I'd like you to take on a microplate absorbance reader for teaching and research labs. They measure DNA, protein and colour tests, so the user must be able to pick any wavelength from 220 to 900 nm at the computer, with a band no wider than 6 nm. It should read up to 3 absorbance units and get through a 96-well plate in 30 seconds. It takes standard 96- and 384-well plates: 127.76 x 85.48 mm, up to 14.35 mm high, wells 9 or 4.5 mm apart. Many assays run warm, so it has to hold the plate at up to 50 °C, and room light mustn't spoil a reading.

Benches are crowded. Keep it within 240 mm wide, 240 high and 460 deep when shut, with no more than 150 mm standing out in front while a plate is loaded, and under 12 kg so that one person can lift it. Someone will lean a hand on whatever sticks out, so allow for 50 N there. Plates get spilt: a full one going over inside must not reach the electronics or the optics. Labs wipe everything with water or 70% ethanol. It runs from our 24 V, 100 W desk adapter with the 5.5 x 2.1 mm plug, and talks through a 9-pin serial port. It goes out by courier, so the moving parts must survive the trip.

We expect to sell 600 a year at a middle price, so cost matters, but not ahead of good readings. We're a small instrument maker, mostly sheet metal and machining. Two limits to plan around: our press brake can't fold a deep U, and we have only one clean bench for optical work.

## Design

**1. What the brief turns into**

- Any wavelength over a 680 nm range, in a band of 6 nm.
- Three absorbance units means seeing a thousandth of the light, so the plate needs a dark chamber and the lamp's flash must be measured too.
- The worst load is 50 N on the front corner of a loaded-out plate carrier.
- A 384-well plate with wells 3.6 x 3.6 x 11.5 mm holds 384 x 0.149 = 57 ml. That is the spill to catch.

**2. Choosing the wavelength: a turning grating**

Fixed filters 6 nm wide would need about 113 pieces to cover the range. One concave grating with 1200 lines/mm does it all. With 30° between its beams, the wavelength is 1610 nm x sin(angle), so 220 to 900 nm takes 7.9 to 34°. The swing is -1 to 39°.

A lead screw pushes a 40 mm sine arm, which makes the scale linear: 40 nm for each millimetre. At 100 mm focal length the spectrum spreads at most 8.3 nm/mm, so slits of 0.6 mm give 5.0 nm. A wheel with a clear place and two long-pass filters removes the higher orders. A xenon flash lamp covers ultraviolet and visible in one unit.

**3. Eight beams, not one**

One beam would have to visit 96 wells, at 0.31 s each. It would also need 63 mm of cross travel. With the carrier 96.6 wide and its drive lane 81 beside it, that makes 240.6 mm before any case wall.

Eight beams at 9 mm pitch need 12 stops, at 2.5 s each, and only 4.5 mm of cross travel, for a 384-well plate; the stage has 7. A fibre bundle fills the exit slit and splits into eight sample legs and a ninth that measures the flash. Lenses in a lower bar send the beams up through the wells; an upper bar collects them onto photodiodes. Both bars are dowelled to one post.

**4. Optics under the stage**

Lamp and monochromator together are 287 mm long. Behind the 366.5 mm deck they would make 653.5 mm; beside the 200 mm chamber, the 93 mm box would make 293 mm wide. So they lie under a deck, in a room 92 mm high, and the plate travels above.

The deck is 6 mm aluminium and is the datum for the long rail and the lens bars. In steel it would weigh about 3.3 kg in place of 1.1 and take the instrument over 12 kg.

**5. The stage and the leaning hand**

A 0.25 N m stepper on a 40 mm-a-turn pulley gives up to 39 N at the belt, against about 5 N to drive the stage and 6 N more to open the door. The stroke is 276 mm.

The carrier hangs on a 4 mm steel arm beside the rails. With 50 N on its front left corner:

- The arm's narrowest section by the cross carriage, 49 x 4, sees 42 MPa in bending and 37 MPa in twist: about 77 MPa together, against a yield of 235.
- The carrier's left rail, 5.4 x 9.5, sees 50 x 112 / 81 = 69 MPa if it bears the load alone.
- The cross rail is 12 wide and held by two M3 screws on its middle line, so they take about 50 x 186 / (6 x 2) = 775 N each on average, the right one more.

The nest is 86.2 x 128.4. An acetal lever pushes the plate into its front left corner: a spring force of about 1.9 N at 23 mm gives 3.4 N at 13 mm. At full eject the chassis turns the lever back, so the plate drops in freely.

**6. A door without a motor**

The carrier pushes the door down and holds it there. The door liner's inner face is 10 mm from the hinge pin and the runners pass 10 mm above the pin, so the open door lies flat. The spring gives about 18 N mm shut and 42 open, while door and liner weigh some 0.4 N at 28 mm, or 11 N mm. As it comes level, the door turns 0.2 rad for each millimetre of carrier travel, so the push peaks at about (42 - 11) x 0.2 = 6 N plus friction.

The liner overlaps the mouth by 1.5 mm all round, inside a rebate, which blocks direct light. A magnet and reed switch tell the board that the door is open, so it can cut the lamp.

**7. Warmth and spills**

A heated tray below and a heated canopy above enclose all but the front few millimetres of the plate's way. Each has a 30 W foil, foam behind it and a silica window for the beams. Steatite spacers, 20 mm long, keep the tray's heat from the deck.

The tray's basin is 3 mm deep and holds about 66 ml, more than the 57 ml spill, and a tube drains it under the case. Its corner radius of 30 leaves the four tray screws outside the basin.

**8. The case**

Floor, front wall and rear wall are one bent sheet, and the deck ties the walls together at mid height. A one-piece cover would be the deep U that the brake can't fold, so it is two sheets, spot welded on a 15 mm lap. The chassis is also a U, 203.5 mm deep but 369.5 wide; its folds must be checked against the brake's punch. For transport an M4 screw in the rear wall goes 4 mm into the saddle with the stage right in.

**9. Making 600 a year**

- Cover, chassis, hood, canopy and brackets: laser-cut and bent, with no press tools. Holes stay clear of bends, but for the hood's cut-out round the upper lens bar, and small precise ones are drilled after bending.
- Deck, monochromator lid and door liner: cut flat.
- Carrier, lens bars, monochromator box, tray and grating holder: milled aluminium, black anodised, with round inside corners.
- Pillars, ferrules, spindle and lamp tube: turned. The exit slit is wire-cut.
- Bezel, door and door surround: injection-moulded ABS, for their bowed faces, bosses and hinge lugs. They need draft and even walls, 3 mm for the bezel and 2 mm for the door.
- Bought: lamp, grating, lenses, filters, fibres, rails, belt, motors, switches, sensors, heater foils and fan.

**10. Order of assembly**

1. Press nuts and standoffs into the chassis; fit feet and rear sockets.
2. On the clean bench, set the grating, build the monochromator and close its lid. Once closed, it can leave that bench.
3. Fit the monochromator, slide the lamp onto its tube, then add fan, main board and pillars.
4. Build rails, belt and saddle on the deck; mount the deck, then the door with its surround.
5. Fit the lower lens bar with its fibres, the tray, arm, carrier and lever.
6. Add the bezel, the hood with its canopy, the upper lens bar and the detector board.
7. Slide the cover on from the rear, screw it from below and calibrate.

**11. Check against the brief**

- Wavelength: met; the swing reaches past 900 nm.
- Band: the slits give 5.0 nm at most. The grating's blur and the slits' tolerance must fit in the other 1.0, to be measured on a lamp line.
- 3 absorbance units: to be tested; the monochromator's stray light must stay well below a thousandth and isn't worked out yet.
- 30 s a plate: to be tested; 2.5 s a stop is available.
- Plates: met; 7 mm remain above a 14.35 mm plate.
- 50 °C: to be tested, with 60 W of foils.
- Room light: to be tested.
- Size: met, 216 x 216 x 415.5 over the backed-out transport screw.
- Standing out in front: met, 123 mm.
- Mass: estimated at 10.3 kg; to be weighed.
- 50 N lean: the arm sees 77 of 235 MPa, the carrier 69 of about 240, and the rail screws some 775 N of the 2.9 kN that an M3 of class 8.8 bears. The cross guide's 50 x 192 = 9.6 N m must be checked against its rating; guides and deck are to be tested.
- Spill inside: missed. The tray holds the volume, but the carrier's right edge overhangs it by up to 6.4 mm, and with the last rows in the beams the plate's front edge stands more than 7 mm ahead of the basin. Liquid running off at either place can land on the deck. Before release, the carrier and the mouth must be changed so that all of it runs into the basin, and 57 ml let out onto a plate inside, with its last rows in the beams, to prove it. The model doesn't have these changes to the carrier and the mouth yet. The window's seal is to be tested.
- Wiping with ethanol: to be tested on the painted ABS.
- Power: met. Foils 60, lamp 10, motors 8.5 and fan 1 make about 80 W, which leaves 20 W for the electronics.
- Plug and serial port: met.
- Courier transport: to be tested.
- Price: not costed; parts, moulds and labour must be priced for 600 a year before release.
- Press brake: the cover is two sheets; the chassis's folds are to be checked.
- One clean bench: about 12 instruments a week must share it; the hours that each needs there are to be worked out.

Open hazards: a plate spilt while the carrier is out misses the tray, and the drain ends over the bench. The changed mouth must also turn that spill outward, and the drain needs a dish. The cover needs a tool to remove but has no safety switch; one that cuts lamp and heaters must be added. None of this is in the model yet.

Trade-offs I accept: the saddle passes the hood's wall with only 1.5 mm to spare. The large cover and chassis blanks must have their edges brushed by hand.

design.py (build123d, millimetres) builds the pieces and their assembly, and ends with product, the parts list, where each made piece names the folder of its shop programs. Its other words: bodies: what moves as one, the first standing still; joins: how the copies of a body hold; joints: a tree, each at 0 in the pose drawn; after: joints that move first; stops: copies that meet at the end of a range; couples: gears, screws, belts and cables; followers: pushed along until they touch; springs: their two ends; order: each copy with the way it comes from, and how far; show: about six seconds of the product at work; comes_out: pulls right out; in_place: wound, tied or threaded where it sits; carries: the load of its use; yearly: how many are made in a year; spec: the ratings, loads, sizes and flows of such a product; aside: pushed off its place meanwhile; harnesses: wires and cables with their ends, holds and runs, cut to length. Part 1 of 3:

FILE: design.py
from functools import cache
from math import cos, radians, sin, sqrt, tan

from build123d import *


X, Y, Z = Vector(1, 0, 0), Vector(0, 1, 0), Vector(0, 0, 1)
CUT, BASE = Mode.SUBTRACT, (Align.CENTER, Align.CENTER, Align.MIN)
M2_FREE, M3_FREE, M4_FREE, TAPPING_PILOT, M3_DEPTH, M4_DEPTH, NEMA8_HOLE = 2.4, 3.4, 4.5, 2.3, 8, 10, 15.5
DOWEL_D, DOWEL_L, DOWEL_TIGHT, DOWEL_SLIP, COUNTERBORE = 3, 8, 2.98, 3.02, 6
DOWEL_SLOT_L, DOWEL_SLOT_DEPTH, CLINCH_HOLE, CLINCH_H = 4.5, 5, 5.4, 2


def grid(xs, ys, zs):
    return [Vector(x, y, z) for x in xs for y in ys for z in zs]


def pair(middle, span):
    return middle - span / 2, middle + span / 2


# Case. The seam between bezel and cover lies at y = 0.
WIDTH, TOP, DEPTH, SHEET, FOOT_H, SEAM, COVER_LIP, COVER_LAP = 216, 216, 370, 1.5, 10, 0.8, 16, 15
BOTTOM, FLOOR, BACK, FLOOR_W = FOOT_H - SHEET, FOOT_H + SHEET, DEPTH - 0.5, WIDTH - 7
EDGE_BREAK = 0.3  # the blanks of cover and chassis are brushed to this on both faces; their edges are drawn square
FEET = grid(pair(0, 160), (36, 335), [FOOT_H])
COVER_SCREWS = grid(pair(0, 197), (60, 185, 325), [BOTTOM])
JACK, PORT, PORT_SPAN = Vector(60, BACK, 45), Vector(60, BACK, 78), 25
FAN, FAN_SIZE, FAN_T, FAN_SPAN, INLET, VENT_W = Vector(-25, BACK - SHEET, 82), 40, 10, 32, Vector(0, 40, FOOT_H), 4
FAN_SCREWS = grid(pair(FAN.X, FAN_SPAN), [BACK], pair(FAN.Z, FAN_SPAN))

# Bezel: four panels on one bow, at three levels
BOW_R, BOW_Z, WALL, DRAFT, BLEND = 460, 112, 3, 4, 1.2
LOW, MID, HIGH, CHIN = -28, -32.5, -36, 6.5
SPLIT_X, SPLIT_Z, LOWER_SPLIT_X, UPPER_SPLIT_Z = 19.5, 120, 23, 118.5
OPEN_LEFT, OPEN_TOP, ARCH_TOP, ARCH_R, BROW_Y, REVEAL_Y = -93, 182.5, 194.5, 400, -18, -15
BUTTON, ROCKER, ROCKER_CUTOUT = Vector(81.5, -27, 83), Vector(81.5, -21.5, 45), (12.9, 19.2)
BEZEL_SCREWS = [Vector(side * x, 0, z) for side in (-1, 1) for x, z in ((95, 23), (85, 201))]

# Inside the bought switches. Depths count from their panel faces
# The rocker's sprung plunger climbs over the crest of the contact blade, tips it onto the other terminal and throws the stem against its stop.
ROCKER_SWING, STEM_W, STEM_L, STEM_SEAT, PLUNGER_D, PLUNGER_L, SWITCH_WIRE = 25, 5, 6.5, 2, 3, 4.5, 0.4
BLADE_DEPTH, BLADE_ARM, BLADE_T, BLADE_SLOPE, BLADE_SWING, BLADE_PIVOT_R = 8.5, 3.5, 0.4, 20, 8, 0.5
RAMP, STEM_LEAN, NOSE_RIDE = radians(BLADE_SLOPE + BLADE_SWING / 2), radians(ROCKER_SWING / 2), BLADE_PIVOT_R + BLADE_T + PLUNGER_D / 2
NOSE_REACH = (BLADE_DEPTH * cos(RAMP) - NOSE_RIDE) / cos(RAMP + STEM_LEAN)
PLUNGER_BACK, PLUNGER_LIFT = NOSE_REACH + PLUNGER_D / 2 - PLUNGER_L, NOSE_REACH + NOSE_RIDE - BLADE_DEPTH
# The button's spring holds its contact disc against the back of a web; pressed, the disc lands on both terminals.
BUTTON_TRAVEL, BUTTON_SPRING, BUTTON_SEAT, BUTTON_WEB, BUTTON_STEM, BUTTON_DISC = 1, (4, 6), 7.5, 1, 2, (4, 0.5)

# Surround and door
MOUTH_X, MOUTH_Z, REBATE, FACE_Y, SEAL_Y, FLANGE_Y = (-89, 15.5), (136, 171), 2.5, -14.5, -12, -10.5
COLLAR_WALL, COLLAR_FILLET = 3.5, 2
SURROUND_SCREWS = grid((-80, 6), (0,), (121, 182))
HINGE, PIN_D, PIN_L, LUG_W, LUG_R = Vector(-36.75, -22, 127), 3, 114, 5, 3.3
LUGS_X = [HINGE.X + x for x in (-51.2, -28, 51.2)]  # beside the door's walls, with the spring between the first two
PIN_FREE, DOOR_SIDES, SURROUND_Z = PIN_D + 0.1, pair(HINGE.X, 113), (SPLIT_Z - 6, OPEN_TOP + 6)
DOOR_WALL, DOOR_GAP, LINER_T, LINER_LAP, DOOR_OVERSWING = 2, 0.8, 3, 1.5, 17.8
TONGUE, HEEL = (BROW_Y - 0.3, OPEN_TOP + 0.4), (REVEAL_Y - 8, SPLIT_Z - 2)  # y, z: the door's tongue lies over the brow, and its heel clears the surround
LINER_SCREWS = grid(pair(HINGE.X, 58), (REVEAL_Y,), (157,))
DOOR_RIBS_X, DOOR_RIBS_Z, RIB_T = (-80, 9), (136, 150), 1.2  # behind the liner, where the runners push
MAGNET, MAGNET_SIZE, REED, REED_SIZE = Vector(10, REVEAL_Y, 172), (6, 3), Vector(17.5, FLANGE_Y, 179.2), (14, 5, 4)
SPRING_X, WIRE, COIL_R, COILS, COIL_PITCH, DOOR_LEG = -84.65, 0.8, 2.3, 18, 0.9, 22.85
FIXED_SLOPE, DOOR_SLOPE, SPRING_FREE = 58, 11, -160  # 18 N mm with the door shut, 42 with it open
FIXED_LEG = (FACE_Y - HINGE.Y - (COIL_R + WIRE / 2) * sin(radians(FIXED_SLOPE))) / cos(radians(FIXED_SLOPE))

# Carrier: SBS nest, 86.2 x 128.4 between walls
NEST_X, NEST_FRONT, NEST_W, NEST_L = -37.5, -121.3, 86.2, 128.4
CARRIER_X, CARRIER_Y = (-82.6, 14), (-124, 32)
RUNNER_Z, UNDER_Z, LEDGE_Z, RIM_Z, RUNNERS_X = 137, 143.5, 146.5, 153.5, (-77.2, 4)
GRIP_Y, NUBS_Y, NOSE_Y, NOSE_Z, LEAD_IN = (-101, -12), ((-92, -76), (-60, -54)), -127, 154.5, 0.8
NUB_Z, LOCK_HOLE, LOCK_D, LOCK_DEPTH = LEDGE_Z + 3, Vector(-79.9, CARRIER_Y[0], 140.3), 2.5, 6
ARM_SCREWS = [Vector(x, y, RIM_Z) for x, y in ((-58, 24), (-30, 18), (-4, 18))]
PLATE_W, PLATE_L, PLATE_H = 85.48, 127.76, 14.35
PLATE_R, PLATE = 3.18, Vector(NEST_X + (PLATE_W - NEST_W) / 2, NEST_FRONT + PLATE_L / 2, LEDGE_Z)

# Plate lever: it presses the plate into the front left corner, until the chassis turns it back at the end of the way out
PIVOT, PIVOT_D, PIVOT_DEPTH, LEVER_W, LEVER_T, LEVER_GAP, LEVER_SWING = Vector(4, 24, RIM_Z), 4, 7, 8, 5.8, 0.1, 10.5
LEVER_Z, FINGER_Z, FINGER_Y, TAIL_ROOT, TAIL, TAIL_W = RIM_Z + LEVER_GAP, LEDGE_Z + 0.5, 11, Vector(PIVOT.X + 1, 42), Vector(24, 33), 6
LEVER_ANCHOR, FINGER_ROOM = Vector(PIVOT.X, 47, LEVER_Z), ((-1.5, 12), (0.5, 13.5))

# Stage
OUT, SHUT, IN, SHIFT = -32, 122, 244, (-6, 1)
DECK_X, DECK_Y, DECK_T, DECK, BRACKET_T = (-102, 95), (SHEET, BACK - SHEET), 6, 109.5, 4
UNDER_DECK, PILLAR_D, LOCK_WASHER = DECK - DECK_T, 12, 1
PILLARS = [Vector(x, y, FLOOR) for x, y in ((-86, 75), (70, 15), (-86, 352), (84, 352))]
WALL_SCREWS = grid((-70, 80), DECK_Y, [DECK - DECK_T / 2])
GUIDE_H, BLOCK_L, BLOCK_W, BLOCK_THREAD, RAIL_W = 13, 45, 27, 3.5, 12  # MGN12H
RAIL_X, BLOCK_Y, RAIL_L, CROSS_RAIL_L = 50, 68, 320, 65
SADDLE = DECK + GUIDE_H
RAIL = Vector(RAIL_X, BLOCK_Y + (OUT + IN) / 2, DECK)
CROSS_RAIL = Vector(RAIL_X + sum(SHIFT) / 2, BLOCK_Y, SADDLE + BRACKET_T)
RAIL_SCREWS = [RAIL + Y * 50 * k for k in range(-3, 4)]
CROSS_RAIL_SCREWS = [CROSS_RAIL + X * x for x in pair(0, 25)]
BLOCK_SCREWS = grid(pair(RAIL_X, 20), pair(BLOCK_Y, 20), [SADDLE])
SPACER_D, SHORT_SPACER, STOP_H, LONG_SPACER = 7, 5, 10, 20
STOPS = grid([RAIL_X + 10], pair(RAIL.Y, IN - OUT + BLOCK_L + SPACER_D), [DECK])
BELT_X, BELT_Z, BELT_T, PULLEY_R, IDLER_Y, MOTOR_Y = 24, DECK + 7, 1.4, 5.7, 17, 345
MOTOR_SCREWS = grid(pair(BELT_X, 31), pair(MOTOR_Y, 31), [DECK])
CLAMP_X, CLAMP_Y, CLAMP_H, BELT_SLOT_Z, SHOE_X = (10.5, 28), (74, 92), 10, BELT_Z + 3, BELT_X - PULLEY_R - BELT_T - SHEET
CLAMP_SCREWS = grid([24], (78, 88), [SADDLE])
GRIP_SCREWS = grid([SHOE_X], (78, 88), [BELT_Z])
JAW_GROOVES, GROOVE_D = grid([BELT_X - PULLEY_R + 0.15], range(CLAMP_Y[0] + 1, CLAMP_Y[1], 2), [SADDLE - CLAMP_H]), 1.2  # GT2 teeth
SHIFTER, LUG_X, LUG_HOLE, SHIFT_THREAD, WASHER_T = Vector(47, 99, 153), 20, 3.8, 10, 0.5
SHIFT_REACH = SHIFTER.X - LUG_X - WASHER_T
FLAG, SENSOR_SPAN = Vector(76.5, 78, SADDLE + BRACKET_T), 19
HOME = Vector(FLAG.X, FLAG.Y + IN - 0.5, DECK)  # the flag screw breaks the beam 2 before the stop
LANE_X, RIBBON_SLOT, RIBBON_CLAMP, RIBBON_SPAN = 84, (83, 245), (18, 6, 3.5), 12
RIBBON_CLAMPS = Vector(LANE_X, 208, DECK), Vector(LANE_X, 71.5, SHIFTER.Z - 2)
RIBBON_SCREWS = [p + X * x for p in RIBBON_CLAMPS for x in pair(0, RIBBON_SPAN)]
BRACKET_X, BRACKET_Y = (80.5, 93.5), (54, 64, 75)
BRACKET_SCREWS = grid(pair(sum(BRACKET_X) / 2, 6), [58], [SADDLE + BRACKET_T])
# Transport lock: with the stage right in, a screw in the rear wall goes into the saddle. It is drawn backed out, where a locking patch keeps it
SHIPPING, SHIPPING_X, SHIPPING_TURNS, M4_PITCH = Vector(25.5, BACK, 140.5), (18, 33), (-5, 7), 0.7
SHIPPING_Y = BACK - SHEET - 0.5 - IN

# Reading head: a pinned fork with eight channels at pitch 9, and a reference beam through its post
READ_X, READ_Y, BAR_END, BAR_W, LOWER_BAR_H, POST_H, UPPER_BAR_H = PLATE.X + sum(SHIFT) / 2, 116, 7, 14, 19, 43, 18
CHANNELS = [-97] + [READ_X + 9 * (k - 3.5) for k in range(8)]
POST_X, POST_Y, POST_BORE, UPPER_LEFT = pair(CHANNELS[0], 9), (READ_Y - BAR_W / 2, READ_Y + 40), 6.2, CHANNELS[0] - 6
POST_Z, UPPER_Z, BAR_TOP = DECK + LOWER_BAR_H, DECK + LOWER_BAR_H + POST_H, DECK + LOWER_BAR_H + POST_H + UPPER_BAR_H
BEAMS, BAR_SCREWS, SUNK = grid(CHANNELS, [READ_Y], [DECK]), grid((-83, 2), [READ_Y], [DECK]), 5
FORK_PINS, FORK_SCREWS = (grid(CHANNELS[:1], pair(READ_Y + 23, span), [DECK]) for span in (26, 12))
# A fibre core of 0.5 and a stop of 1.5 keep the beam about 2 across in the well; the collector takes nearly all of it, whatever the meniscus.
LENS, COLLECTOR, LENS_PLAY = (6, 2.6, 4.6), (8, 3.2, 5.5), 0.1  # diameter, thickness, radius
LENS_SUNK, APERTURE, APERTURE_T, COLLECTOR_BORE, DIODE_BORE = 1.5, 1.5, 1, (7.2, 11), 4.5
FERRULE_SEAT, FERRULE_TAIL, FERRULE_TIP, FERRULE_BORE, CORE_D, GRUB_Z = (5, 7), (7, 10), (4.97, 5), (1.6, 13), 0.5, 3
DIODE, DIODE_PITCH, DIODE_HOLE, DIODE_SUNK = (6, 7.6, 2), 4.5, 0.8, 3
DETECTOR_X, DETECTOR_Y, DETECTOR_Z = (-104, 26), (READ_Y - 42, READ_Y + 26), BAR_TOP + SHORT_SPACER

ROOF, HEATER_Y, HEATER_L, TRAY_W, TRAY_T, BASIN_DEPTH, TRAY_RIM = 186, 132, 252, 98, 6, 3, 2
CANOPY_W, CANOPY_T, STANDOFF_H, SKIRTS_Z = 99, 2, 18, (137, 160.5)
TRAY_Z, CANOPY_TOP, BASIN_Z = DECK + LONG_SPACER, ROOF - STANDOFF_H + CANOPY_T, DECK + LONG_SPACER + TRAY_T - BASIN_DEPTH
BEAM_SLOT, PANE, FOIL, PAD, PAD_R, LEADS_Y, LEADS_SLOT = (72, 8), (78, 14, 1), (92, 224, 0.5), (92, 88, 10), 5, READ_Y + 34, (22, 9)
TRAY_SCREWS = grid(pair(READ_X, TRAY_W - 12), pair(HEATER_Y, HEATER_L - 12), [BASIN_Z])
CANOPY_SCREWS = grid(pair(READ_X, 60), pair(HEATER_Y, HEATER_L - 14), [ROOF])
DRAIN, DRAIN_D, DRAIN_BORE = Vector(READ_X, 13.5, FOOT_H - 4), 8, 6
HOOD_SCREWS = grid(DECK_X, (30, 200, 335), [DECK - DECK_T / 2])

# Monochromator. Its sizes count from the grating's axis, on the floor.
# A sine drive gives a wavelength of 1610 nm x sin(angle), or 40 nm for each mm of the pusher
MONO = Vector(0, 335, FLOOR)
FOCAL, DEVIATION, BEAM_Z, SLIT, SINE_ARM, ARM_TIP = 100, 30, 34, (0.6, 3), 40, 4
ANGLE, ANGLES = 20, (-1, 39)  # the white zero order at 0 is the origin of the wavelengths
BOX_X, BOX_REAR, BOX_H, BOX_WALL, BOX_FLOOR, BOSS_Z = (-67, 26), 26, 48, 8, 6, 14
BAFFLE, TRAP = 27, (32, 14)  # behind each slit lie a light trap and a baffle, through which it sees only the grating
EXIT_WAY = Vector(-sin(radians(DEVIATION)), -cos(radians(DEVIATION)))
SLITS = [Plane(way * FOCAL + Z * BEAM_Z, x_dir=Z.cross(way), z_dir=way) for way in (-Y, EXIT_WAY)]
SLIT_SPAN, SLIT_D, SLIT_T, BEAM_HOLE = 15, 22, 0.5, 6
LID_SCREWS = [Vector(x, y, BOX_H) for x, y in ((21, -95), (21, 21), (-62, 21), (-62.5, -73), (-26, -96.3))]
BOX_SCREWS = [Vector(x, y) for x, y in ((8, -78), (-48, -62), (-48, 8))]
PUSHER = Vector(BOX_X[0], -35.5, 17.5)
HOLDER_Z, HOLDER_T, GRATING, ANCHOR_R, ANCHOR = BOSS_Z + 0.5, 6, (25, 6), 24, Vector(-52, -20, BOX_FLOOR)
ARM_ANCHOR = -Y.rotate(Axis.Z, DEVIATION / 2) * ANCHOR_R
CELL_T, CELL_GAP, HOLDER_WALL = 4, 1, 4
HOLDER_BACK = GRATING[1] + CELL_T + CELL_GAP + HOLDER_WALL
CELL_SCREW = Vector(0, HOLDER_BACK, BEAM_Z - HOLDER_Z)  # it draws the cell against three set screws, which set tilt and focus
TILT_SCREWS = [CELL_SCREW + Z.rotate(Axis.Y, a) * 6.5 for a in (0, 120, 240)]
BEARING_W, SHIM, BEARING_SEAT, SPINDLE_HOLE, SPINDLE_D = 5, 0.5, 16.02, 13, 5  # two 625 bearings, preloaded across a shim between their outer rings
BEARINGS_H, SPINDLE_FLAT = 2 * BEARING_W + SHIM, Vector(-2, 0, HOLDER_Z + 0.5)
SPINDLE_STEPS, SPINDLE_Z = ((8, 2), (SPINDLE_D - 0.01, BEARINGS_H + 6)), BOSS_Z - BEARINGS_H - 2
PAD_STEPS, PAD_THREAD, BUNDLE_STEPS, BUNDLE_BORE = ((14, 3), (7, 5)), 5.5, ((SLIT_D, 3), (8, 12)), (5.5, 12)
BLOCK_FRONT, BLOCK_T, SOURCE_SCREWS = -127, 8, grid(pair(0, 20), [-127], [10.5])
FILTER_R, WHEEL_D, WHEEL_T, WHEEL_Y, HUB_L, FLAG_R = 19, 54, 4, -103.5, 8.5, 24
HUB_D, HUB_BORE, FLAG_H, WINDOW_D, FILTER_SEAT = 12, 4, 7, 8, (10.1, 2.5)
WHEEL = Vector(0, WHEEL_Y, BEAM_Z + FILTER_R)
WHEEL_SENSOR = Vector(FLAG_R, BLOCK_FRONT + BLOCK_T, WHEEL.Z)
LAMP_Y, LAMP_L, LAMP_Z, TUBE_D, TUBE_SEAT, SPIGOT = 172, 98, FOOT_H + 12, 15, 12, 3
TUBE_STEPS = (TUBE_D, MONO.Y + BLOCK_FRONT - LAMP_Y + SPIGOT), (TUBE_SEAT - 0.04, BLOCK_T), (7, 10.5)
CONDENSER, CONDENSER_DEPTH, CONDENSER_STOP, TUBE_BORE = (12, 4.2, 14), 23.5, (8, 37), 5.5  # the stop feeds f/5 to a grating of f/4
CONDENSER_SAG = CONDENSER[2] - sqrt(CONDENSER[2] ** 2 - (CONDENSER_STOP[0] / 2) ** 2)  # its bulge into the stop that it rests on
LAMP_SCREWS = grid(pair(0, 52), pair(LAMP_Y - LAMP_L / 2, 80), [FOOT_H])

# Main board
BOARD_X, BOARD_Y, BOARD_Z, BOARD_T = (34, 102), (50, 320), FOOT_H + 8, 1.6
BOARD_SCREWS = grid((BOARD_X[0] + 4.5, BOARD_X[1] - 12), (BOARD_Y[0] + 4.5, 185, BOARD_Y[1] - 4.5), [FOOT_H])
WINDINGS = {motor: [f"{motor}_{end}" for end in ("B1", "B2", "A2", "A1")] for motor in ("DRIVE", "SCAN", "WHEEL", "SHIFT")}
SOCKETS = {  # JST series, x, y, angle, and the nets from pin 1 on
    "Inlet": ("VH", 92, 302, 180, ["VIN", "GND"]),
    "Power switch": ("VH", 78, 63, 180, ["FUSED", "+24V"]),
    "Eject switch": ("PH", 62, 58, 0, ["EJECT", "GND"]),
    "Serial port": ("XH", 62, 313, 0, ["RXD", "TXD", "GND"]),
    "Drive motor": ("XH", 52, 296, 0, WINDINGS["DRIVE"]),
    "Scan motor": ("PH", 52, 256, 0, WINDINGS["SCAN"] + ["SCAN_HOME", "GND"]),
    "Wheel motor": ("PH", 52, 168, 0, WINDINGS["WHEEL"]),
    "Shift motor": ("PH", *RIBBON_SLOT, 0, WINDINGS["SHIFT"] + ["SHIFT_HOME", "GND"]),
    "Home sensor": ("PH", FLAG.X, 300, 0, ["+5V", "GND", "DRIVE_HOME"]),
    "Wheel sensor": ("PH", 46, 200, 0, ["+5V", "GND", "WHEEL_HOME"]),
    "Flash lamp": ("XH", 54, 98, 0, ["LAMP", "GND", "FLASH", "LEVEL"]),
    "Lower heater": ("XH", 52, 128, 0, ["+24V", "HEAT1", "HEAT2", "TEMP1", "TEMP2", "GND"]),
    "Upper heater": ("XH", 93, 160, 90, ["+24V", "HEAT3", "HEAT4", "TEMP3", "TEMP4", "GND"]),
    "Detectors": ("PH", 93, READ_Y, 90, ["+5V", "GND", "SCK", "GND", "MISO", "MOSI", "GND", "CONV", "LATCH", "GND"]),
    "Door sensor": ("PH", 50, 62, 0, ["REED", "GND"]),
    "Fan": ("PH", 39.5, 305, 0, ["+24V", "GND"]),
}
SOCKET_REFS = {name: f"J{k}" for k, name in enumerate(SOCKETS, 1)}


def rectangle(xs, ys, r=0, mode=Mode.ADD):
    """Adds a rectangle between two x and two y to the open sketch."""
    with Locations((sum(xs) / 2, sum(ys) / 2)):
        size = abs(xs[1] - xs[0]), abs(ys[1] - ys[0])
        RectangleRounded(*size, r, mode=mode) if r else Rectangle(*size, mode=mode)


def block(xs, ys, zs, mode=Mode.ADD):
    with Locations((min(xs), min(ys), min(zs))):
        Box(*(abs(b - a) for a, b in (xs, ys, zs)), align=Align.MIN, mode=mode)


def posts(points, way, d, length, mode=Mode.ADD):
    with Locations(*[Plane(p, z_dir=way) for p in points]):
        Cylinder(d / 2, length, align=BASE, mode=mode)


def holes(points, way, d, depth):
    posts(points, way, d, depth, CUT)


def blind_bore(point, way, d, depth):
    """A hole that ends in the point of a 140 degree drill."""
    holes([point], way, d, depth)
    with Locations(Plane(point + way * depth, z_dir=way)):
        Cone(d / 2, 0, d / 2 * tan(radians(20)), align=BASE, mode=CUT)


def dowel_slot(first, second):
    """The second dowel of a pair stands in a slot that points at the first, so that their distance may scatter."""
    with BuildSketch(Plane(second, second - first, Z)) as slot:
        SlotOverall(DOWEL_SLOT_L, DOWEL_SLIP)
    extrude(slot.sketch, DOWEL_SLOT_DEPTH, mode=CUT)


def level(points, z):
    return [Vector(p.X, p.Y, z) for p in points]


def folded(plane, corners, t, r, span):
    """A sheet of thickness t, bent with inside radius r along a middle line."""
    with BuildPart() as sheet:
        with BuildSketch(plane.offset(span[0])):
            with BuildLine():
                FilletPolyline(*corners, radius=r + t / 2)
            trace(line_width=t)
        extrude(amount=span[1] - span[0], dir=plane.z_dir)
    return sheet.part


def turned(*steps, bore=0, z=0):
    """A round part from (diameter, length) steps, stacked along z."""
    with BuildPart() as part:
        start = z
        for d, length in steps:
            posts([(0, 0, z)], Z, d, length)
            z += length
        if bore:
            holes([(0, 0, start)], Z, bore, z - start)
    return part.part


def front(y):
    """A sketch plane at y, seen from the front: its axes are x and z."""
    return Plane.XZ.offset(-y)


def drafted(length, angle, mode=Mode.ADD):
    """Extrudes the last sketch along y, narrowing it by the draft angle."""
    for solid in extrude(amount=abs(length), dir=Y * length, mode=Mode.PRIVATE).solids():
        start = solid.faces().sort_by(Axis((0, 0, 0), Y * length))[0]
        sides = [face for face in solid.faces() if abs(face.normal_at().Y) < 0.5]
        add(solid.draft(sides, Plane(start.center(), z_dir=Y * length), angle), mode=mode)


def square(middle, u, v, span=16):
    """The four screws of a NEMA 8 face."""
    return [middle + u * a + v * b for a in pair(0, span) for b in pair(0, span)]


# ---------------------------------------------------------------- case

def cover_sheet(corners):
    with BuildPart() as sheet:
        add(folded(Plane.XZ, corners, SHEET, SHEET, (-DEPTH, -SEAM)))
        holes(COVER_SCREWS, Z, M4_FREE, SHEET)
    return sheet.part


def make_cover():
    """Top and left side, with a lap for the right side."""
    x, low, high = (WIDTH - SHEET) / 2, BOTTOM + SHEET / 2, TOP - SHEET / 2
    return cover_sheet([(x - SHEET, TOP - COVER_LAP), (x - SHEET, high), (-x, high), (-x, low), (COVER_LIP - WIDTH / 2, low)])


def make_cover_side():  # spot welded to the lap, with its edge in the corner, as the whole U is too deep for the brake
    x, low = (WIDTH - SHEET) / 2, BOTTOM + SHEET / 2
    return cover_sheet([(x, TOP - SHEET), (x, low), (WIDTH / 2 - COVER_LIP, low)])


def make_chassis():
    low, high, near, far = FOOT_H + SHEET / 2, TOP - 2.5, SHEET / 2, BACK - SHEET / 2
    with BuildPart() as chassis:
        add(folded(Plane.YZ, [(near, high), (near, low), (far, low), (far, high)], SHEET, SHEET, pair(0, WIDTH - 5)))
        chamfer(chassis.edges().filter_by(Axis.Y).group_by(Axis.Z)[-1], 2)
        block((FLOOR_W / 2 - 0.5, WIDTH), (0, BACK), (TOP - COVER_LAP - 1, TOP), CUT)
        for side in (-1, 1):  # the floor clears the cover's bends
            block((side * FLOOR_W / 2, side * WIDTH), (0, BACK), (0, FLOOR + 8), CUT)
        for plane in (Plane(INLET), Plane(FAN, X, Y)):
            with BuildSketch(plane), GridLocations(0, VENT_W + 2, 1, 6):
                SlotOverall(FAN_SPAN - 7, VENT_W)
            extrude(amount=SHEET, mode=CUT)
        holes(FAN_SCREWS, -Y, M3_FREE, SHEET)
        holes([SHIPPING], -Y, CLINCH_HOLE, SHEET)
        holes(level([DRAIN], FOOT_H), Z, DRAIN_D + 1, SHEET)
        with BuildSketch(front(0)):
            rectangle((MOUTH_X[0] - 1, MOUTH_X[1] + 1), (MOUTH_Z[0] - 1, MOUTH_Z[1] + 1), 3)
            rectangle(pair(ROCKER.X, 24), (ROCKER.Z - 13, BUTTON.Z + 11), 5)
        extrude(amount=-SHEET, mode=CUT)
        holes(BEZEL_SCREWS, Y, M4_FREE, SHEET)
        holes(SURROUND_SCREWS, Y, M3_FREE, SHEET)
        with BuildSketch(front(BACK)):
            rectangle(pair(PORT.X, 11), pair(PORT.Z, 19.3), 2)  # D-sub 9
        extrude(amount=SHEET, mode=CUT)
        holes([PORT + Z * z for z in pair(0, PORT_SPAN)], -Y, 3.2, SHEET)
        holes([JACK], -Y, 8.2, SHEET)
        for p in WALL_SCREWS:
            holes([p], Y * (p.Y - DEPTH / 2), M3_FREE, SHEET)
        holes(level(COVER_SCREWS, FOOT_H), Z, CLINCH_HOLE, SHEET)
        holes(LAMP_SCREWS + BOARD_SCREWS, Z, 4.2, SHEET)
        holes(level(PILLARS + [MONO + p for p in BOX_SCREWS], FOOT_H), Z, M4_FREE, SHEET)
    return chassis.part


def bow(crown):
    """All that lies behind the bezel's bowed face, whose crown is at y = crown."""
    with BuildPart() as drum:
        with BuildSketch(Plane.YZ), Locations((crown + BOW_R, BOW_Z)):
            Circle(BOW_R)
        extrude(amount=WIDTH, both=True)
    return drum.part


def opening(y, length, angle, grow=0, top=TOP):
    """The arched opening, as wide as it is at y, drawn from there along y."""
    grow -= y * tan(radians(DRAFT))
    with BuildPart() as room:
        with BuildSketch(front(y)):
            with Locations((SPLIT_X - 1.5, ARCH_TOP - ARCH_R)):
                Circle(ARCH_R + grow)
            rectangle((OPEN_LEFT - grow, SPLIT_X + grow), (SPLIT_Z - grow, top + grow), mode=Mode.INTERSECT)
        drafted(length, angle)
    return room.part


def panel(xs, zs, crown, inset):
    with BuildPart() as raised:
        with BuildSketch(front(0)):
            rectangle((xs[0] + inset, xs[1] - inset), (zs[0] + inset, zs[1] - inset))
        drafted(-40, DRAFT)
        if corners := [e for e in raised.edges() if abs(e.center().X) > WIDTH / 2 - 8 and abs(e.center().Z - BOW_Z) > 95 and -30 < e.center().Y < -10]:
            fillet(corners, 1 if inset else WALL)
        add(bow(crown + inset), mode=Mode.INTERSECT)
        fillet(max(raised.faces().filter_by(GeomType.CYLINDER), key=lambda f: f.area).edges(), 0.8 if inset else BLEND)
    return raised.part


def bezel_body(inset):
    """The bezel as a full body; with an inset, the room inside it."""
    left, right = pair(0, WIDTH)
    with BuildPart() as body:
        add(panel((left, SPLIT_X + 15), (SPLIT_Z - 15, TOP), LOW, inset))
        add(panel((SPLIT_X - 15, right), (CHIN, SPLIT_Z), MID, inset))
        add(panel((SPLIT_X, right), (SPLIT_Z - 15, SPLIT_Z + 15), MID, inset))
        add(panel((left, LOWER_SPLIT_X), (CHIN, SPLIT_Z), HIGH, inset))
        add(panel((SPLIT_X, right), (UPPER_SPLIT_Z, TOP), HIGH, inset))
    return body.part


@cache
def bezel_skin():
    """The bezel's outside, before it is hollowed."""
    with BuildPart() as skin:
        add(bezel_body(0))
        add(opening(-40, 40 + BROW_Y, DRAFT), mode=CUT)
        add(opening(-40, 40 + REVEAL_Y, DRAFT, top=OPEN_TOP), mode=CUT)
        with Locations(Plane(BUTTON, z_dir=-Y)):
            Cone(6.5, 11.5, 8, align=BASE, mode=CUT)
        holes([BUTTON], Y, 6.2, 2.5)
        with BuildSketch(front(ROCKER.Y)):
            rectangle(pair(ROCKER.X, 17.5), pair(ROCKER.Z, 22.5), 2)
        drafted(-10, -18, CUT)
        block(pair(ROCKER.X, ROCKER_CUTOUT[0]), (ROCKER.Y, ROCKER.Y + 2), pair(ROCKER.Z, ROCKER_CUTOUT[1]), CUT)
    return skin.part


def make_bezel():
    with BuildPart() as room:
        add(bezel_body(WALL))
        add(opening(REVEAL_Y, -25, -DRAFT, WALL), mode=CUT)
        with Locations(Plane(BUTTON + Y * 2.5, z_dir=-Y)):
            Cone(8, 13, 8, align=BASE, mode=CUT)
        with BuildSketch(front(ROCKER.Y + 2)):
            rectangle(pair(ROCKER.X, 21.5), pair(ROCKER.Z, 26.5), 4)
        drafted(-12, -18, CUT)
        with Locations(*[Plane(p, z_dir=-Y) for p in BEZEL_SCREWS]):
            Cone(4.4, 4.8, 36, align=BASE, mode=CUT)
    with BuildPart() as bezel:
        add(bezel_skin())
        add(room.part, mode=CUT)
        for p, crown in zip(BEZEL_SCREWS, (HIGH, LOW, MID, HIGH)):
            depth = -crown - WALL - (p.Z - BOW_Z) ** 2 / BOW_R / 2
            holes([p], -Y, 5, 8)
            with Locations(Plane(p - Y * 8, z_dir=-Y)):
                Cone(2.4, 2.2, depth - 8, align=BASE, mode=CUT)
    return bezel.part


@cache
def surround_shell():
    with BuildPart() as surround:
        with BuildSketch(front(FLANGE_Y)):
            rectangle((OPEN_LEFT - 6, SPLIT_X + 6), SURROUND_Z, 4)
        drafted(FACE_Y - FLANGE_Y, 1)
        with BuildSketch(front(0)):
            rectangle(*[(low - COLLAR_WALL, high + COLLAR_WALL) for low, high in (MOUTH_X, MOUTH_Z)], 5)
        drafted(FLANGE_Y, -1)
        fillet(surround.faces().filter_by(Plane.XZ).sort_by(Axis.Y)[1].inner_wires()[0].edges(), COLLAR_FILLET)
        with Locations(*[Plane(p, z_dir=-Y) for p in SURROUND_SCREWS]):
            Cone(2.9, 3.1, -FLANGE_Y, align=BASE)
        with BuildSketch(front(SEAL_Y)):
            rectangle(MOUTH_X, MOUTH_Z, 1.5)
        drafted(-SEAL_Y, -1, CUT)
        with BuildSketch(front(SEAL_Y)):
            rectangle((MOUTH_X[0] - REBATE, MOUTH_X[1] + REBATE), (MOUTH_Z[0] - REBATE, MOUTH_Z[1] + REBATE), 3)
        drafted(-3, -2, CUT)
        for x in LUGS_X:
            with BuildPart() as lug:
                with BuildSketch(front(FACE_Y)):
                    rectangle(pair(x, LUG_W), pair(HINGE.Z, 2 * LUG_R + 0.2))
                drafted(HINGE.Y - LUG_R - FACE_Y, 1)
                fillet(lug.edges().filter_by(Axis.X).group_by(Axis.Y)[0], 3)
        with Locations(*[Plane(p, z_dir=-Y) for p in SURROUND_SCREWS]):
            Cone(TAPPING_PILOT / 2 + 0.05, TAPPING_PILOT / 2 - 0.07, -FLANGE_Y, align=BASE, mode=CUT)
    return surround.part


def make_surround():
    with BuildPart() as surround:
        add(surround_shell())
        holes([HINGE - X * PIN_L / 2], X, PIN_FREE, PIN_L)
    return surround.part


@cache
def door_body(inset, top=TOP):
    """The door, drawn shut, as a full body; with an inset, the room inside it."""
    with BuildPart() as body:
        add(opening(REVEAL_Y, -14, 1, -DOOR_GAP - inset, top))
        add(bow(LOW + inset), mode=Mode.INTERSECT)
        fillet(body.edges().filter_by(Axis.X).group_by(Axis.Y)[0], 6 - inset)
    return body.part


def behind_door():
    """All that lies behind the door's rim, from heel to tongue. The mould parts here, so the step leans 5 degrees."""
    step = TONGUE[1] - (REVEAL_Y - TONGUE[0]) * tan(radians(5))
    with BuildPart() as room:
        with BuildSketch(Plane.YZ):
            Polygon((0, 0), (0, 2 * TOP), (TONGUE[0], 2 * TOP), TONGUE, (REVEAL_Y, step), (REVEAL_Y, HEEL[1] + REVEAL_Y - HEEL[0]), HEEL, (HEEL[0], 0), align=None)
        extrude(amount=WIDTH, both=True)
    return room.part


def door_shell():
    floor = Plane((0, HINGE.Y, HINGE.Z), X, -Y.rotate(Axis.X, -DOOR_OVERSWING)).offset(LUG_R + 0.4)
    with BuildPart() as room:
        add(door_body(DOOR_WALL, OPEN_TOP))
        fillet([e for side in room.faces().filter_by(lambda f: abs(f.normal_at().X) > 0.9 or f.normal_at().Z > 0.9)
                for e in side.edges() if e.center().Y < REVEAL_Y - 1], DOOR_WALL / 2)
        with Locations(*[Plane(p, z_dir=-Y) for p in LINER_SCREWS]):
            Cone(2.9, 3.1, 12, align=BASE, mode=CUT)
        with Locations(Plane(MAGNET, z_dir=-Y)):
            Cone(4.2, 4.4, 12, align=BASE, mode=CUT)
        with BuildSketch(front(REVEAL_Y)):
            for x in DOOR_RIBS_X:
                rectangle(pair(x, RIB_T), DOOR_RIBS_Z)
        drafted(-12, -0.6, CUT)
    with BuildPart() as door:
        add(door_body(0))
        add(room.part, mode=CUT)
        add(behind_door(), mode=CUT)
        for xs in ((LUGS_X[0] - LUG_W / 2 - 0.3, LUGS_X[1] + LUG_W / 2 + 0.3), pair(LUGS_X[2], LUG_W + 0.6)):
            with BuildSketch(floor):  # the notches clear the lugs until the door lies on the bezel's sill
                rectangle(xs, (-12, 5))
            drafted(12, -1, CUT)
            with BuildSketch(front(LOW)):
                rectangle((xs[0] + 0.5, xs[1] - 0.5), (SPLIT_Z - 2, HINGE.Z - 3))
            drafted(6, -1, CUT)
        holes(LINER_SCREWS, -Y, TAPPING_PILOT, 8)
        holes([MAGNET], -Y, MAGNET_SIZE[0] + 0.1, MAGNET_SIZE[1])
        with Locations(Plane(MAGNET, z_dir=-Y)):
            Cone(2.6, 2.5, 7, align=BASE, mode=CUT)
    return door.part


def make_door():
    with BuildPart() as door:
        add(door_shell())
        holes([HINGE - X * 60], X, PIN_FREE, 120)
    return door.part


def make_door_liner():
    with BuildPart() as liner:
        with BuildSketch(front(SEAL_Y)):
            rectangle(*[(low - LINER_LAP, high + LINER_LAP) for low, high in (MOUTH_X, MOUTH_Z)], 3)
        extrude(amount=LINER_T)
        holes(LINER_SCREWS, Y, 3.2, LINER_T)
    return liner.part


def make_hinge_pin():  # captive between the sides of the bezel's opening
    return turned((PIN_D, PIN_L), z=-PIN_L / 2)


def make_door_spring():
    """Coils along z; seen from the right, x points to the rear and y up."""
    length = COIL_PITCH * (COILS + (FIXED_SLOPE - DOOR_SLOPE) / 360)
    with BuildPart() as spring:
        add(turned((2 * COIL_R + WIRE, length + WIRE), bore=2 * COIL_R - WIRE, z=-WIRE / 2))
        for slope, z, leg in ((FIXED_SLOPE, 0, FIXED_LEG), (DOOR_SLOPE, length, -DOOR_LEG)):
            s, c = sin(radians(slope)), cos(radians(slope))
            way = Vector(c, -s) * leg
            posts([Vector(COIL_R * s, COIL_R * c, z)], way, WIRE - 0.02, abs(leg))
    return spring.part


# ---------------------------------------------------------------- stage

def make_carrier():
    nest_x, nest_y = pair(NEST_X, NEST_W), (NEST_FRONT, NEST_FRONT + NEST_L)
    wide = CARRIER_X[0] - 5, CARRIER_X[1] + 5
    with BuildPart() as carrier:
        with BuildSketch(Plane.XY.offset(RUNNER_Z)) as plan:
            rectangle(CARRIER_X, CARRIER_Y)
            rectangle((RUNNERS_X[1], CARRIER_X[1]), (NOSE_Y, 0))
            fillet(plan.vertices().sort_by_distance((RUNNERS_X[1], CARRIER_Y[0], 0))[0], 2.5)
            rectangle(pair(NEST_X, 76), pair(PLATE.Y, 115), 6.5, CUT)
        extrude(amount=NOSE_Z - RUNNER_Z)
        with BuildSketch(Plane.XY.offset(RIM_Z)):  # all but the raised corner block
            rectangle(wide, (NOSE_Y - 5, 40))
            rectangle((RUNNERS_X[1] - 2.5, 20), (NOSE_Y - 5, GRIP_Y[0]), mode=CUT)
        extrude(amount=5, mode=CUT)
        with BuildSketch(Plane.XY.offset(LEDGE_Z)):
            rectangle(nest_x, nest_y)
            with Locations((NEST_X, sum(nest_y) / 2)), GridLocations(NEST_W - 3.4, NEST_L - 3.4, 2, 2):
                Circle(2.5)
            rectangle(wide, GRIP_Y)
            rectangle(*FINGER_ROOM, 2.5)
        extrude(amount=10, mode=CUT)
        for ys in NUBS_Y:
            block((CARRIER_X[0], nest_x[0]), ys, (LEDGE_Z, NUB_Z))
        with BuildSketch(Plane.XY.offset(RIM_Z - LEAD_IN)):
            rectangle(nest_x, nest_y, 2)
        extrude(amount=2, taper=-45, mode=CUT)
        block(RUNNERS_X, (NOSE_Y, 40), (RUNNER_Z, UNDER_Z), CUT)
        holes(ARM_SCREWS, -Z, M3_FREE, 10)
        holes([PIVOT], -Z, 3, PIVOT_DEPTH)
        holes(CARRIER_PINS[:1], Z, DOWEL_SLIP, RIM_Z - UNDER_Z)
        dowel_slot(*CARRIER_PINS)
        holes([LOCK_HOLE], Y, LOCK_D, LOCK_DEPTH)
    return carrier.part


def make_plate_lever():
    diagonal = X.rotate(Axis.Z, 45)
    corner = PLATE + Vector(PLATE_W / 2 - PLATE_R, PLATE_L / 2 - PLATE_R) + diagonal * PLATE_R
    with BuildPart() as lever:
        with BuildSketch(Plane.XY.offset(FINGER_Z)) as plan:
            rectangle(pair(PIVOT.X, LEVER_W), (0, LEVER_ANCHOR.Y + LEVER_W / 2))
            split(bisect_by=Plane(corner, z_dir=diagonal))
            fillet(plan.vertices(), 1)
            SlotCenterPoint((TAIL_ROOT + TAIL) / 2, TAIL, TAIL_W)
            fillet(plan.vertices().filter_by(lambda v: abs(v.X - PIVOT.X - LEVER_W / 2) < 0.01 and TAIL.Y < v.Y < LEVER_ANCHOR.Y), 3.5)
        extrude(amount=LEVER_Z + LEVER_T - FINGER_Z)
        block(pair(0, WIDTH), (FINGER_Y, DEPTH), (FINGER_Z, LEVER_Z), CUT)
        holes([PIVOT], Z, PIVOT_D + 0.05, 2 * LEVER_T)
        holes([LEVER_ANCHOR], Z, 3, LEVER_T)
    return lever.part


def flange(x, z0, z1, ys, width=10):
    """A flange of a bracket: its right face is at x, and it leaves the level z0 toward z1."""
    x, z0 = x - BRACKET_T / 2, z0 + BRACKET_T / 2
    return folded(Plane.XZ, [(x - width, z0), (x, z0), (x, z1)], BRACKET_T, BRACKET_T, (-ys[1], -ys[0]))


def make_carrier_arm():
    z, ys, root = UNDER_Z - BRACKET_T, pair(SHIFTER.Y, 18), LUG_X - 2 * BRACKET_T - 2
    with BuildPart() as arm:
        with BuildSketch(Plane.XY.offset(z)) as plan:
            Polygon((-64, 12), (2, 12), (2, 35), (RAIL_X + 16, 35), (RAIL_X + 16, 84), (root, 84), (root, ys[1]), (0, ys[1]), (-64, 32), align=None)
            fillet(plan.vertices().filter_by_position(Axis.Y, 0, 90), 3)
        extrude(amount=BRACKET_T)
        add(flange(LUG_X, z, SHIFTER.Z + 5, ys))
        holes(level(ARM_SCREWS + [FIXED_ANCHOR], z), Z, 3, BRACKET_T)
        holes(level(DOWELS["Carrier arm-1"], z), Z, DOWEL_TIGHT, BRACKET_T)
        holes(level(BLOCK_SCREWS, z), Z, M3_FREE, BRACKET_T)
        holes([Vector(LUG_X, SHIFTER.Y, SHIFTER.Z)], -X, LUG_HOLE, BRACKET_T)  # the rod floats here, between a plain and a wave washer
    return arm.part


def make_saddle():
    ys, root, edge, (left, right) = pair(SHIFTER.Y, 24), SHIFTER.X - 2 * BRACKET_T - 2, BRACKET_X[1], SHIPPING_X
    y, z = SHIPPING_Y - BRACKET_T / 2, SADDLE + BRACKET_T / 2
    with BuildPart() as saddle:
        with BuildSketch(Plane.XY.offset(SADDLE)) as plan:
            Polygon((left, 57), (34, 53), (edge, 53), (edge, 83), (root, 83), (root, ys[1]), (left, ys[1]), align=None)
            fillet(plan.vertices().filter_by_position(Axis.Y, 0, 90), 2)
        extrude(amount=BRACKET_T)
        add(flange(SHIFTER.X, SADDLE, SHIFTER.Z + 12, ys))
        add(folded(Plane.YZ, [(ys[1], z), (y, z), (y, SHIPPING.Z + 6)], BRACKET_T, BRACKET_T, (left, right)))
        holes(BLOCK_SCREWS + CLAMP_SCREWS, Z, M3_FREE, BRACKET_T)
        holes(CROSS_RAIL_SCREWS + BRACKET_SCREWS + [FLAG], -Z, 3, BRACKET_T)
        holes(level(DOWELS["Saddle-1"], SADDLE), Z, DOWEL_TIGHT, BRACKET_T)
        holes([SHIFTER], -X, NEMA8_HOLE, BRACKET_T)
        holes(square(SHIFTER, Y, Z), -X, M2_FREE, BRACKET_T)
        holes([Vector(SHIPPING.X, SHIPPING_Y, SHIPPING.Z)], -Y, 4, BRACKET_T)
    return saddle.part


def make_ribbon_bracket():
    (near, web, far), low, high = BRACKET_Y, BRACKET_SCREWS[0].Z + SHEET / 2, RIBBON_CLAMPS[1].Z - SHEET / 2
    with BuildPart() as bracket:
        add(folded(Plane.YZ, [(near, low), (web, low), (web, high), (far, high)], SHEET, SHEET, BRACKET_X))
        block((LANE_X - RIBBON_CLAMP[0] / 2, LANE_X), (far - 7, far), pair(high, SHEET))
        holes(BRACKET_SCREWS, Z, 3.2, SHEET)
        holes(RIBBON_SCREWS[2:], -Z, 2, SHEET)
    return bracket.part


def make_belt_clamp():
    with BuildPart() as clamp:
        block(CLAMP_X, CLAMP_Y, (SADDLE - CLAMP_H, SADDLE))
        block((SHOE_X - 0.1, BELT_X - PULLEY_R), CLAMP_Y, (SADDLE - CLAMP_H, BELT_SLOT_Z), CUT)
        holes(CLAMP_SCREWS, -Z, 3, CLAMP_H)
        holes(JAW_GROOVES, Z, GROOVE_D, BELT_SLOT_Z - JAW_GROOVES[0].Z)
        holes(GRIP_SCREWS, -X, 3, 10)
    return clamp.part


def make_belt_shoe():  # spreads the set screws' force over the belt's back
    with BuildPart() as shoe:
        with BuildSketch(Plane.YZ.offset(SHOE_X)):
            rectangle(CLAMP_Y, pair(BELT_Z, 6), 0.5)
        extrude(amount=SHEET)
    return shoe.part


def make_deck():
    with BuildPart() as deck:
        with BuildSketch(Plane.XY.offset(UNDER_DECK)):
            rectangle(DECK_X, DECK_Y, 3)
            with Locations((BELT_X, MOTOR_Y)):
                Circle(11.2, mode=CUT)
            rectangle((BELT_X, BELT_X + 23), pair(MOTOR_Y, 6), 2, CUT)  # a key reaches the pulley's set screw here
            rectangle((CHANNELS[1] - 4, CHANNELS[-1] + 4), pair(READ_Y, 8), 3.5, CUT)
            rectangle((DECK_X[0] - 5, CHANNELS[0] + 4), pair(READ_Y, 8), 3.5, CUT)
            rectangle(pair(READ_X, LEADS_SLOT[0]), pair(LEADS_Y, LEADS_SLOT[1]), 2, CUT)
            rectangle(pair(HOME.X, 11), pair(HOME.Y, 9), 2, CUT)
            rectangle(pair(RIBBON_SLOT[0], 14), pair(RIBBON_SLOT[1], 24), 3, CUT)
            with Locations((DRAIN.X, DRAIN.Y)):
                Circle(DRAIN_D / 2 + 0.5, mode=CUT)
            with Locations((BELT_X, IDLER_Y)):  # the idler slides here to tension the belt
                SlotOverall(10, 5.2, rotation=90, mode=CUT)
        extrude(amount=DECK_T)
        for points, d in DECK_HOLES:
            holes(level(points, DECK), -Z, d, DECK_T)
        for p in HOOD_SCREWS:
            holes([p], X * -p.X, 3, M3_DEPTH)
        for p in WALL_SCREWS:
            holes([p], Y * (DEPTH / 2 - p.Y), 3, M3_DEPTH)
    return deck.part


# Dowels tie the nest to the beams: the rails and carriages are pushed against them, and the other pieces slip over them
CARRIER_PINS = grid((-49, -14), [24], [UNDER_Z])
DOWELS = {  # the piece that they are pressed into, and their middles
    "Deck-1": grid([RAIL_X - (RAIL_W + DOWEL_D) / 2], pair(RAIL.Y, 280), [DECK - 1.5]) + FORK_PINS,
    "Saddle-1": grid([RAIL_X - (BLOCK_W + DOWEL_D) / 2], pair(BLOCK_Y, 22), [SADDLE])
                + grid(pair(CROSS_RAIL.X, 41), [BLOCK_Y - (RAIL_W + DOWEL_D) / 2], [CROSS_RAIL.Z - 1.5]),
    "Carrier arm-1": grid(pair(RAIL_X, 24), [BLOCK_Y - (BLOCK_W + DOWEL_D) / 2], [UNDER_Z - BRACKET_T]) + CARRIER_PINS,
    "Fork post-1": level(FORK_PINS, POST_Z) + level(FORK_PINS, UPPER_Z),
}
DECK_HOLES = [(RAIL_SCREWS + STOPS + TRAY_SCREWS + BAR_SCREWS + [HOME + X * x for x in pair(0, SENSOR_SPAN)], 3), (RIBBON_SCREWS[:2], 2),
              (PILLARS, M4_FREE), (MOTOR_SCREWS, M3_FREE), (DOWELS["Deck-1"], DOWEL_TIGHT)]


def make_pillar():
    with BuildPart() as pillar:
        Cylinder(PILLAR_D / 2, UNDER_DECK - FLOOR, align=BASE)
        chamfer(pillar.edges().filter_by(GeomType.CIRCLE), 0.5)
        holes([(0, 0, 0)], Z, 4, M4_DEPTH)
        holes([(0, 0, UNDER_DECK - FLOOR)], -Z, 4, M4_DEPTH)
    return pillar.part


# ---------------------------------------------------------------- reading head

def bar_plan(left):
    """A lens bar from above, with its leg along the post."""
    with BuildSketch() as plan:
        rectangle((left, BAR_END), pair(READ_Y, BAR_W))
        rectangle((left, POST_X[1]), POST_Y)
        fillet(plan.vertices().sort_by_distance((POST_X[1], READ_Y + BAR_W / 2, 0))[0], 5.5)
    return plan.sketch


def make_lower_lens_bar():
    with BuildPart() as bar:
        extrude(Pos(Z=DECK) * bar_plan(POST_X[0]), LOWER_BAR_H)
        holes(BEAMS, Z, *FERRULE_SEAT)
        holes(BEAMS, Z, FERRULE_SEAT[0] - 0.1, LOWER_BAR_H - LENS_SUNK - APERTURE_T)
        holes(BEAMS, Z, APERTURE, LOWER_BAR_H)
        holes(level(BEAMS, POST_Z), -Z, LENS[0] + LENS_PLAY, LENS_SUNK)
        holes(BAR_SCREWS + FORK_SCREWS, Z, M3_FREE, LOWER_BAR_H)
        holes(level(BAR_SCREWS, POST_Z), -Z, COUNTERBORE, SUNK)
        holes(FORK_SCREWS, Z, COUNTERBORE, SUNK)
        holes(FORK_PINS, Z, DOWEL_SLIP, LOWER_BAR_H)
        dowel_slot(*FORK_PINS)
        holes(level(BEAMS, DECK + GRUB_Z), -Y, 3, BAR_W / 2)
    return bar.part

def make_fork_post():
    with BuildPart() as post:
        block(POST_X, POST_Y, (POST_Z, UPPER_Z))
        holes(level(BEAMS[:1], POST_Z), Z, POST_BORE, POST_H)
        for z, way in ((POST_Z, Z), (UPPER_Z, -Z)):
            holes(level(FORK_SCREWS, z), way, 3, M3_DEPTH)
            holes(level(FORK_PINS, z), way, DOWEL_TIGHT, DOWEL_L / 2 + 1)
    return post.part


def make_upper_lens_bar():
    with BuildPart() as bar:
        extrude(Pos(Z=UPPER_Z) * bar_plan(UPPER_LEFT), UPPER_BAR_H)
        with BuildSketch(Plane.XY.offset(BAR_TOP)):
            for xs in ((UPPER_LEFT - 5, CHANNELS[0] + 6.5), (CHANNELS[1] - 6.5, CHANNELS[-1] + 6.5)):
                rectangle(xs, pair(READ_Y, DIODE[1] + 0.4), 3.5)
        extrude(amount=-DIODE_SUNK, mode=CUT)
        for d, depth in ((COLLECTOR[0] + LENS_PLAY, COLLECTOR[1]), COLLECTOR_BORE, (DIODE_BORE, UPPER_BAR_H)):
            holes(level(BEAMS, UPPER_Z), Z, d, depth)
        holes(level(BAR_SCREWS, BAR_TOP), -Z, 3, M3_DEPTH)
        holes(level(FORK_SCREWS, UPPER_Z), Z, M3_FREE, UPPER_BAR_H)
        holes(level(FORK_PINS, UPPER_Z), Z, DOWEL_SLIP, UPPER_BAR_H)
    return bar.part


def make_fibre_ferrule():  # its shoulder, at z = 0, sets the focus, and its tip centres the core
    with BuildPart() as ferrule:
        add(turned(FERRULE_TAIL, FERRULE_TIP, bore=CORE_D, z=-FERRULE_TAIL[1]))
        blind_bore(-Z * FERRULE_TAIL[1], Z, *FERRULE_BORE)
    return ferrule.part


def make_hood():
    left, right, low, high = DECK_X[0] - SHEET / 2, DECK_X[1] + SHEET / 2, UNDER_DECK - 2, ROOF + SHEET / 2
    with BuildPart() as hood:
        add(folded(Plane.XZ, [(left, low), (left, high), (right, high), (right, low)], SHEET, SHEET, (0.5 - DECK_Y[1], -0.5 - DECK_Y[0])))
        with BuildSketch(Plane.XY.offset(UPPER_Z - 1)):
            add(bar_plan(UPPER_LEFT - 5))
            offset(amount=1)
            rectangle(pair(READ_X, LEADS_SLOT[0]), pair(LEADS_Y, LEADS_SLOT[1]), 2)
            for p in BEZEL_SCREWS[1::2]:  # it lifts off past their heads
                rectangle(pair(p.X, 10), pair(0, 10), 1)
        extrude(amount=UPPER_BAR_H, mode=CUT)
        holes(CANOPY_SCREWS, Z, M3_FREE, SHEET)
        for p in HOOD_SCREWS:
            holes([p], X * p.X, M3_FREE, SHEET)
    return hood.part


def tray_blank():
    with BuildPart() as blank:
        with BuildSketch(Plane.XY.offset(TRAY_Z)):
            rectangle(pair(READ_X, TRAY_W), pair(HEATER_Y, HEATER_L), 3)
            rectangle(pair(READ_X, BEAM_SLOT[0]), pair(READ_Y, BEAM_SLOT[1]), 3, CUT)
        extrude(amount=TRAY_T)
    return blank.part


def make_heater_tray():
    with BuildPart() as tray:
        add(tray_blank())
        with BuildSketch(Plane.XY.offset(BASIN_Z)):
            rectangle(pair(READ_X, TRAY_W - 2 * TRAY_RIM), pair(HEATER_Y, HEATER_L - 2 * TRAY_RIM), 30)
        extrude(amount=BASIN_DEPTH, mode=CUT)
        holes(level(TRAY_SCREWS, TRAY_Z), Z, M3_FREE, TRAY_T)
        holes(TRAY_SCREWS, Z, COUNTERBORE, BASIN_DEPTH)
        holes(level([DRAIN], TRAY_Z), Z, DRAIN_D + 0.1, TRAY_T)
    return tray.part


def make_drain_tube():
    return turned((DRAIN_D, BASIN_Z - DRAIN.Z), bore=DRAIN_BORE)


def make_heater_canopy():
    (left, right), high = pair(READ_X, CANOPY_W + CANOPY_T), CANOPY_TOP - CANOPY_T / 2
    with BuildPart() as canopy:
        add(folded(Plane.XZ, [(left, SKIRTS_Z[0]), (left, high), (right, high), (right, SKIRTS_Z[1])], CANOPY_T, CANOPY_T, pair(-HEATER_Y, HEATER_L)))
        with BuildSketch(Plane.XY.offset(CANOPY_TOP)):
            rectangle(pair(READ_X, BEAM_SLOT[0]), pair(READ_Y, BEAM_SLOT[1]), 3)
        extrude(amount=-CANOPY_T, mode=CUT)
        holes(level(CANOPY_SCREWS, CANOPY_TOP), -Z, 4.2, CANOPY_T)
    return canopy.part


def make_insulation_pad():
    with BuildPart() as pad:
        with BuildSketch():
            RectangleRounded(*PAD[:2], PAD_R)
        extrude(amount=PAD[2])
    return pad.part


def board(xs, ys, screws):
    with BuildPart() as pcb:
        block(xs, ys, (0, BOARD_T))
        holes(level(screws, 0), Z, 3.2, BOARD_T)
    return pcb.part


def make_main_board():
    return board(BOARD_X, BOARD_Y, BOARD_SCREWS)


def make_detector_board():
    with BuildPart() as pcb:
        add(board(DETECTOR_X, DETECTOR_Y, BAR_SCREWS))
        holes(grid(CHANNELS, pair(READ_Y, DIODE_PITCH), [0]), Z, DIODE_HOLE, BOARD_T)
    return pcb.part


# ---------------------------------------------------------------- monochromator

def box_plan(inset=0):
    """The box from above: each slit has a wall square to its beam."""
    f, left, right, rear = FOCAL - (BAFFLE if inset else 0), BOX_X[0] + inset, BOX_X[1] - inset, BOX_REAR - inset
    with BuildSketch() as plan:
        Polygon((right, -f), (right, rear), (left, rear), (left, (f - left * EXIT_WAY.X) / EXIT_WAY.Y), (-f * tan(radians(DEVIATION / 2)), -f), align=None)
        fillet(plan.vertices(), 7 if inset else 3)
    return plan.sketch
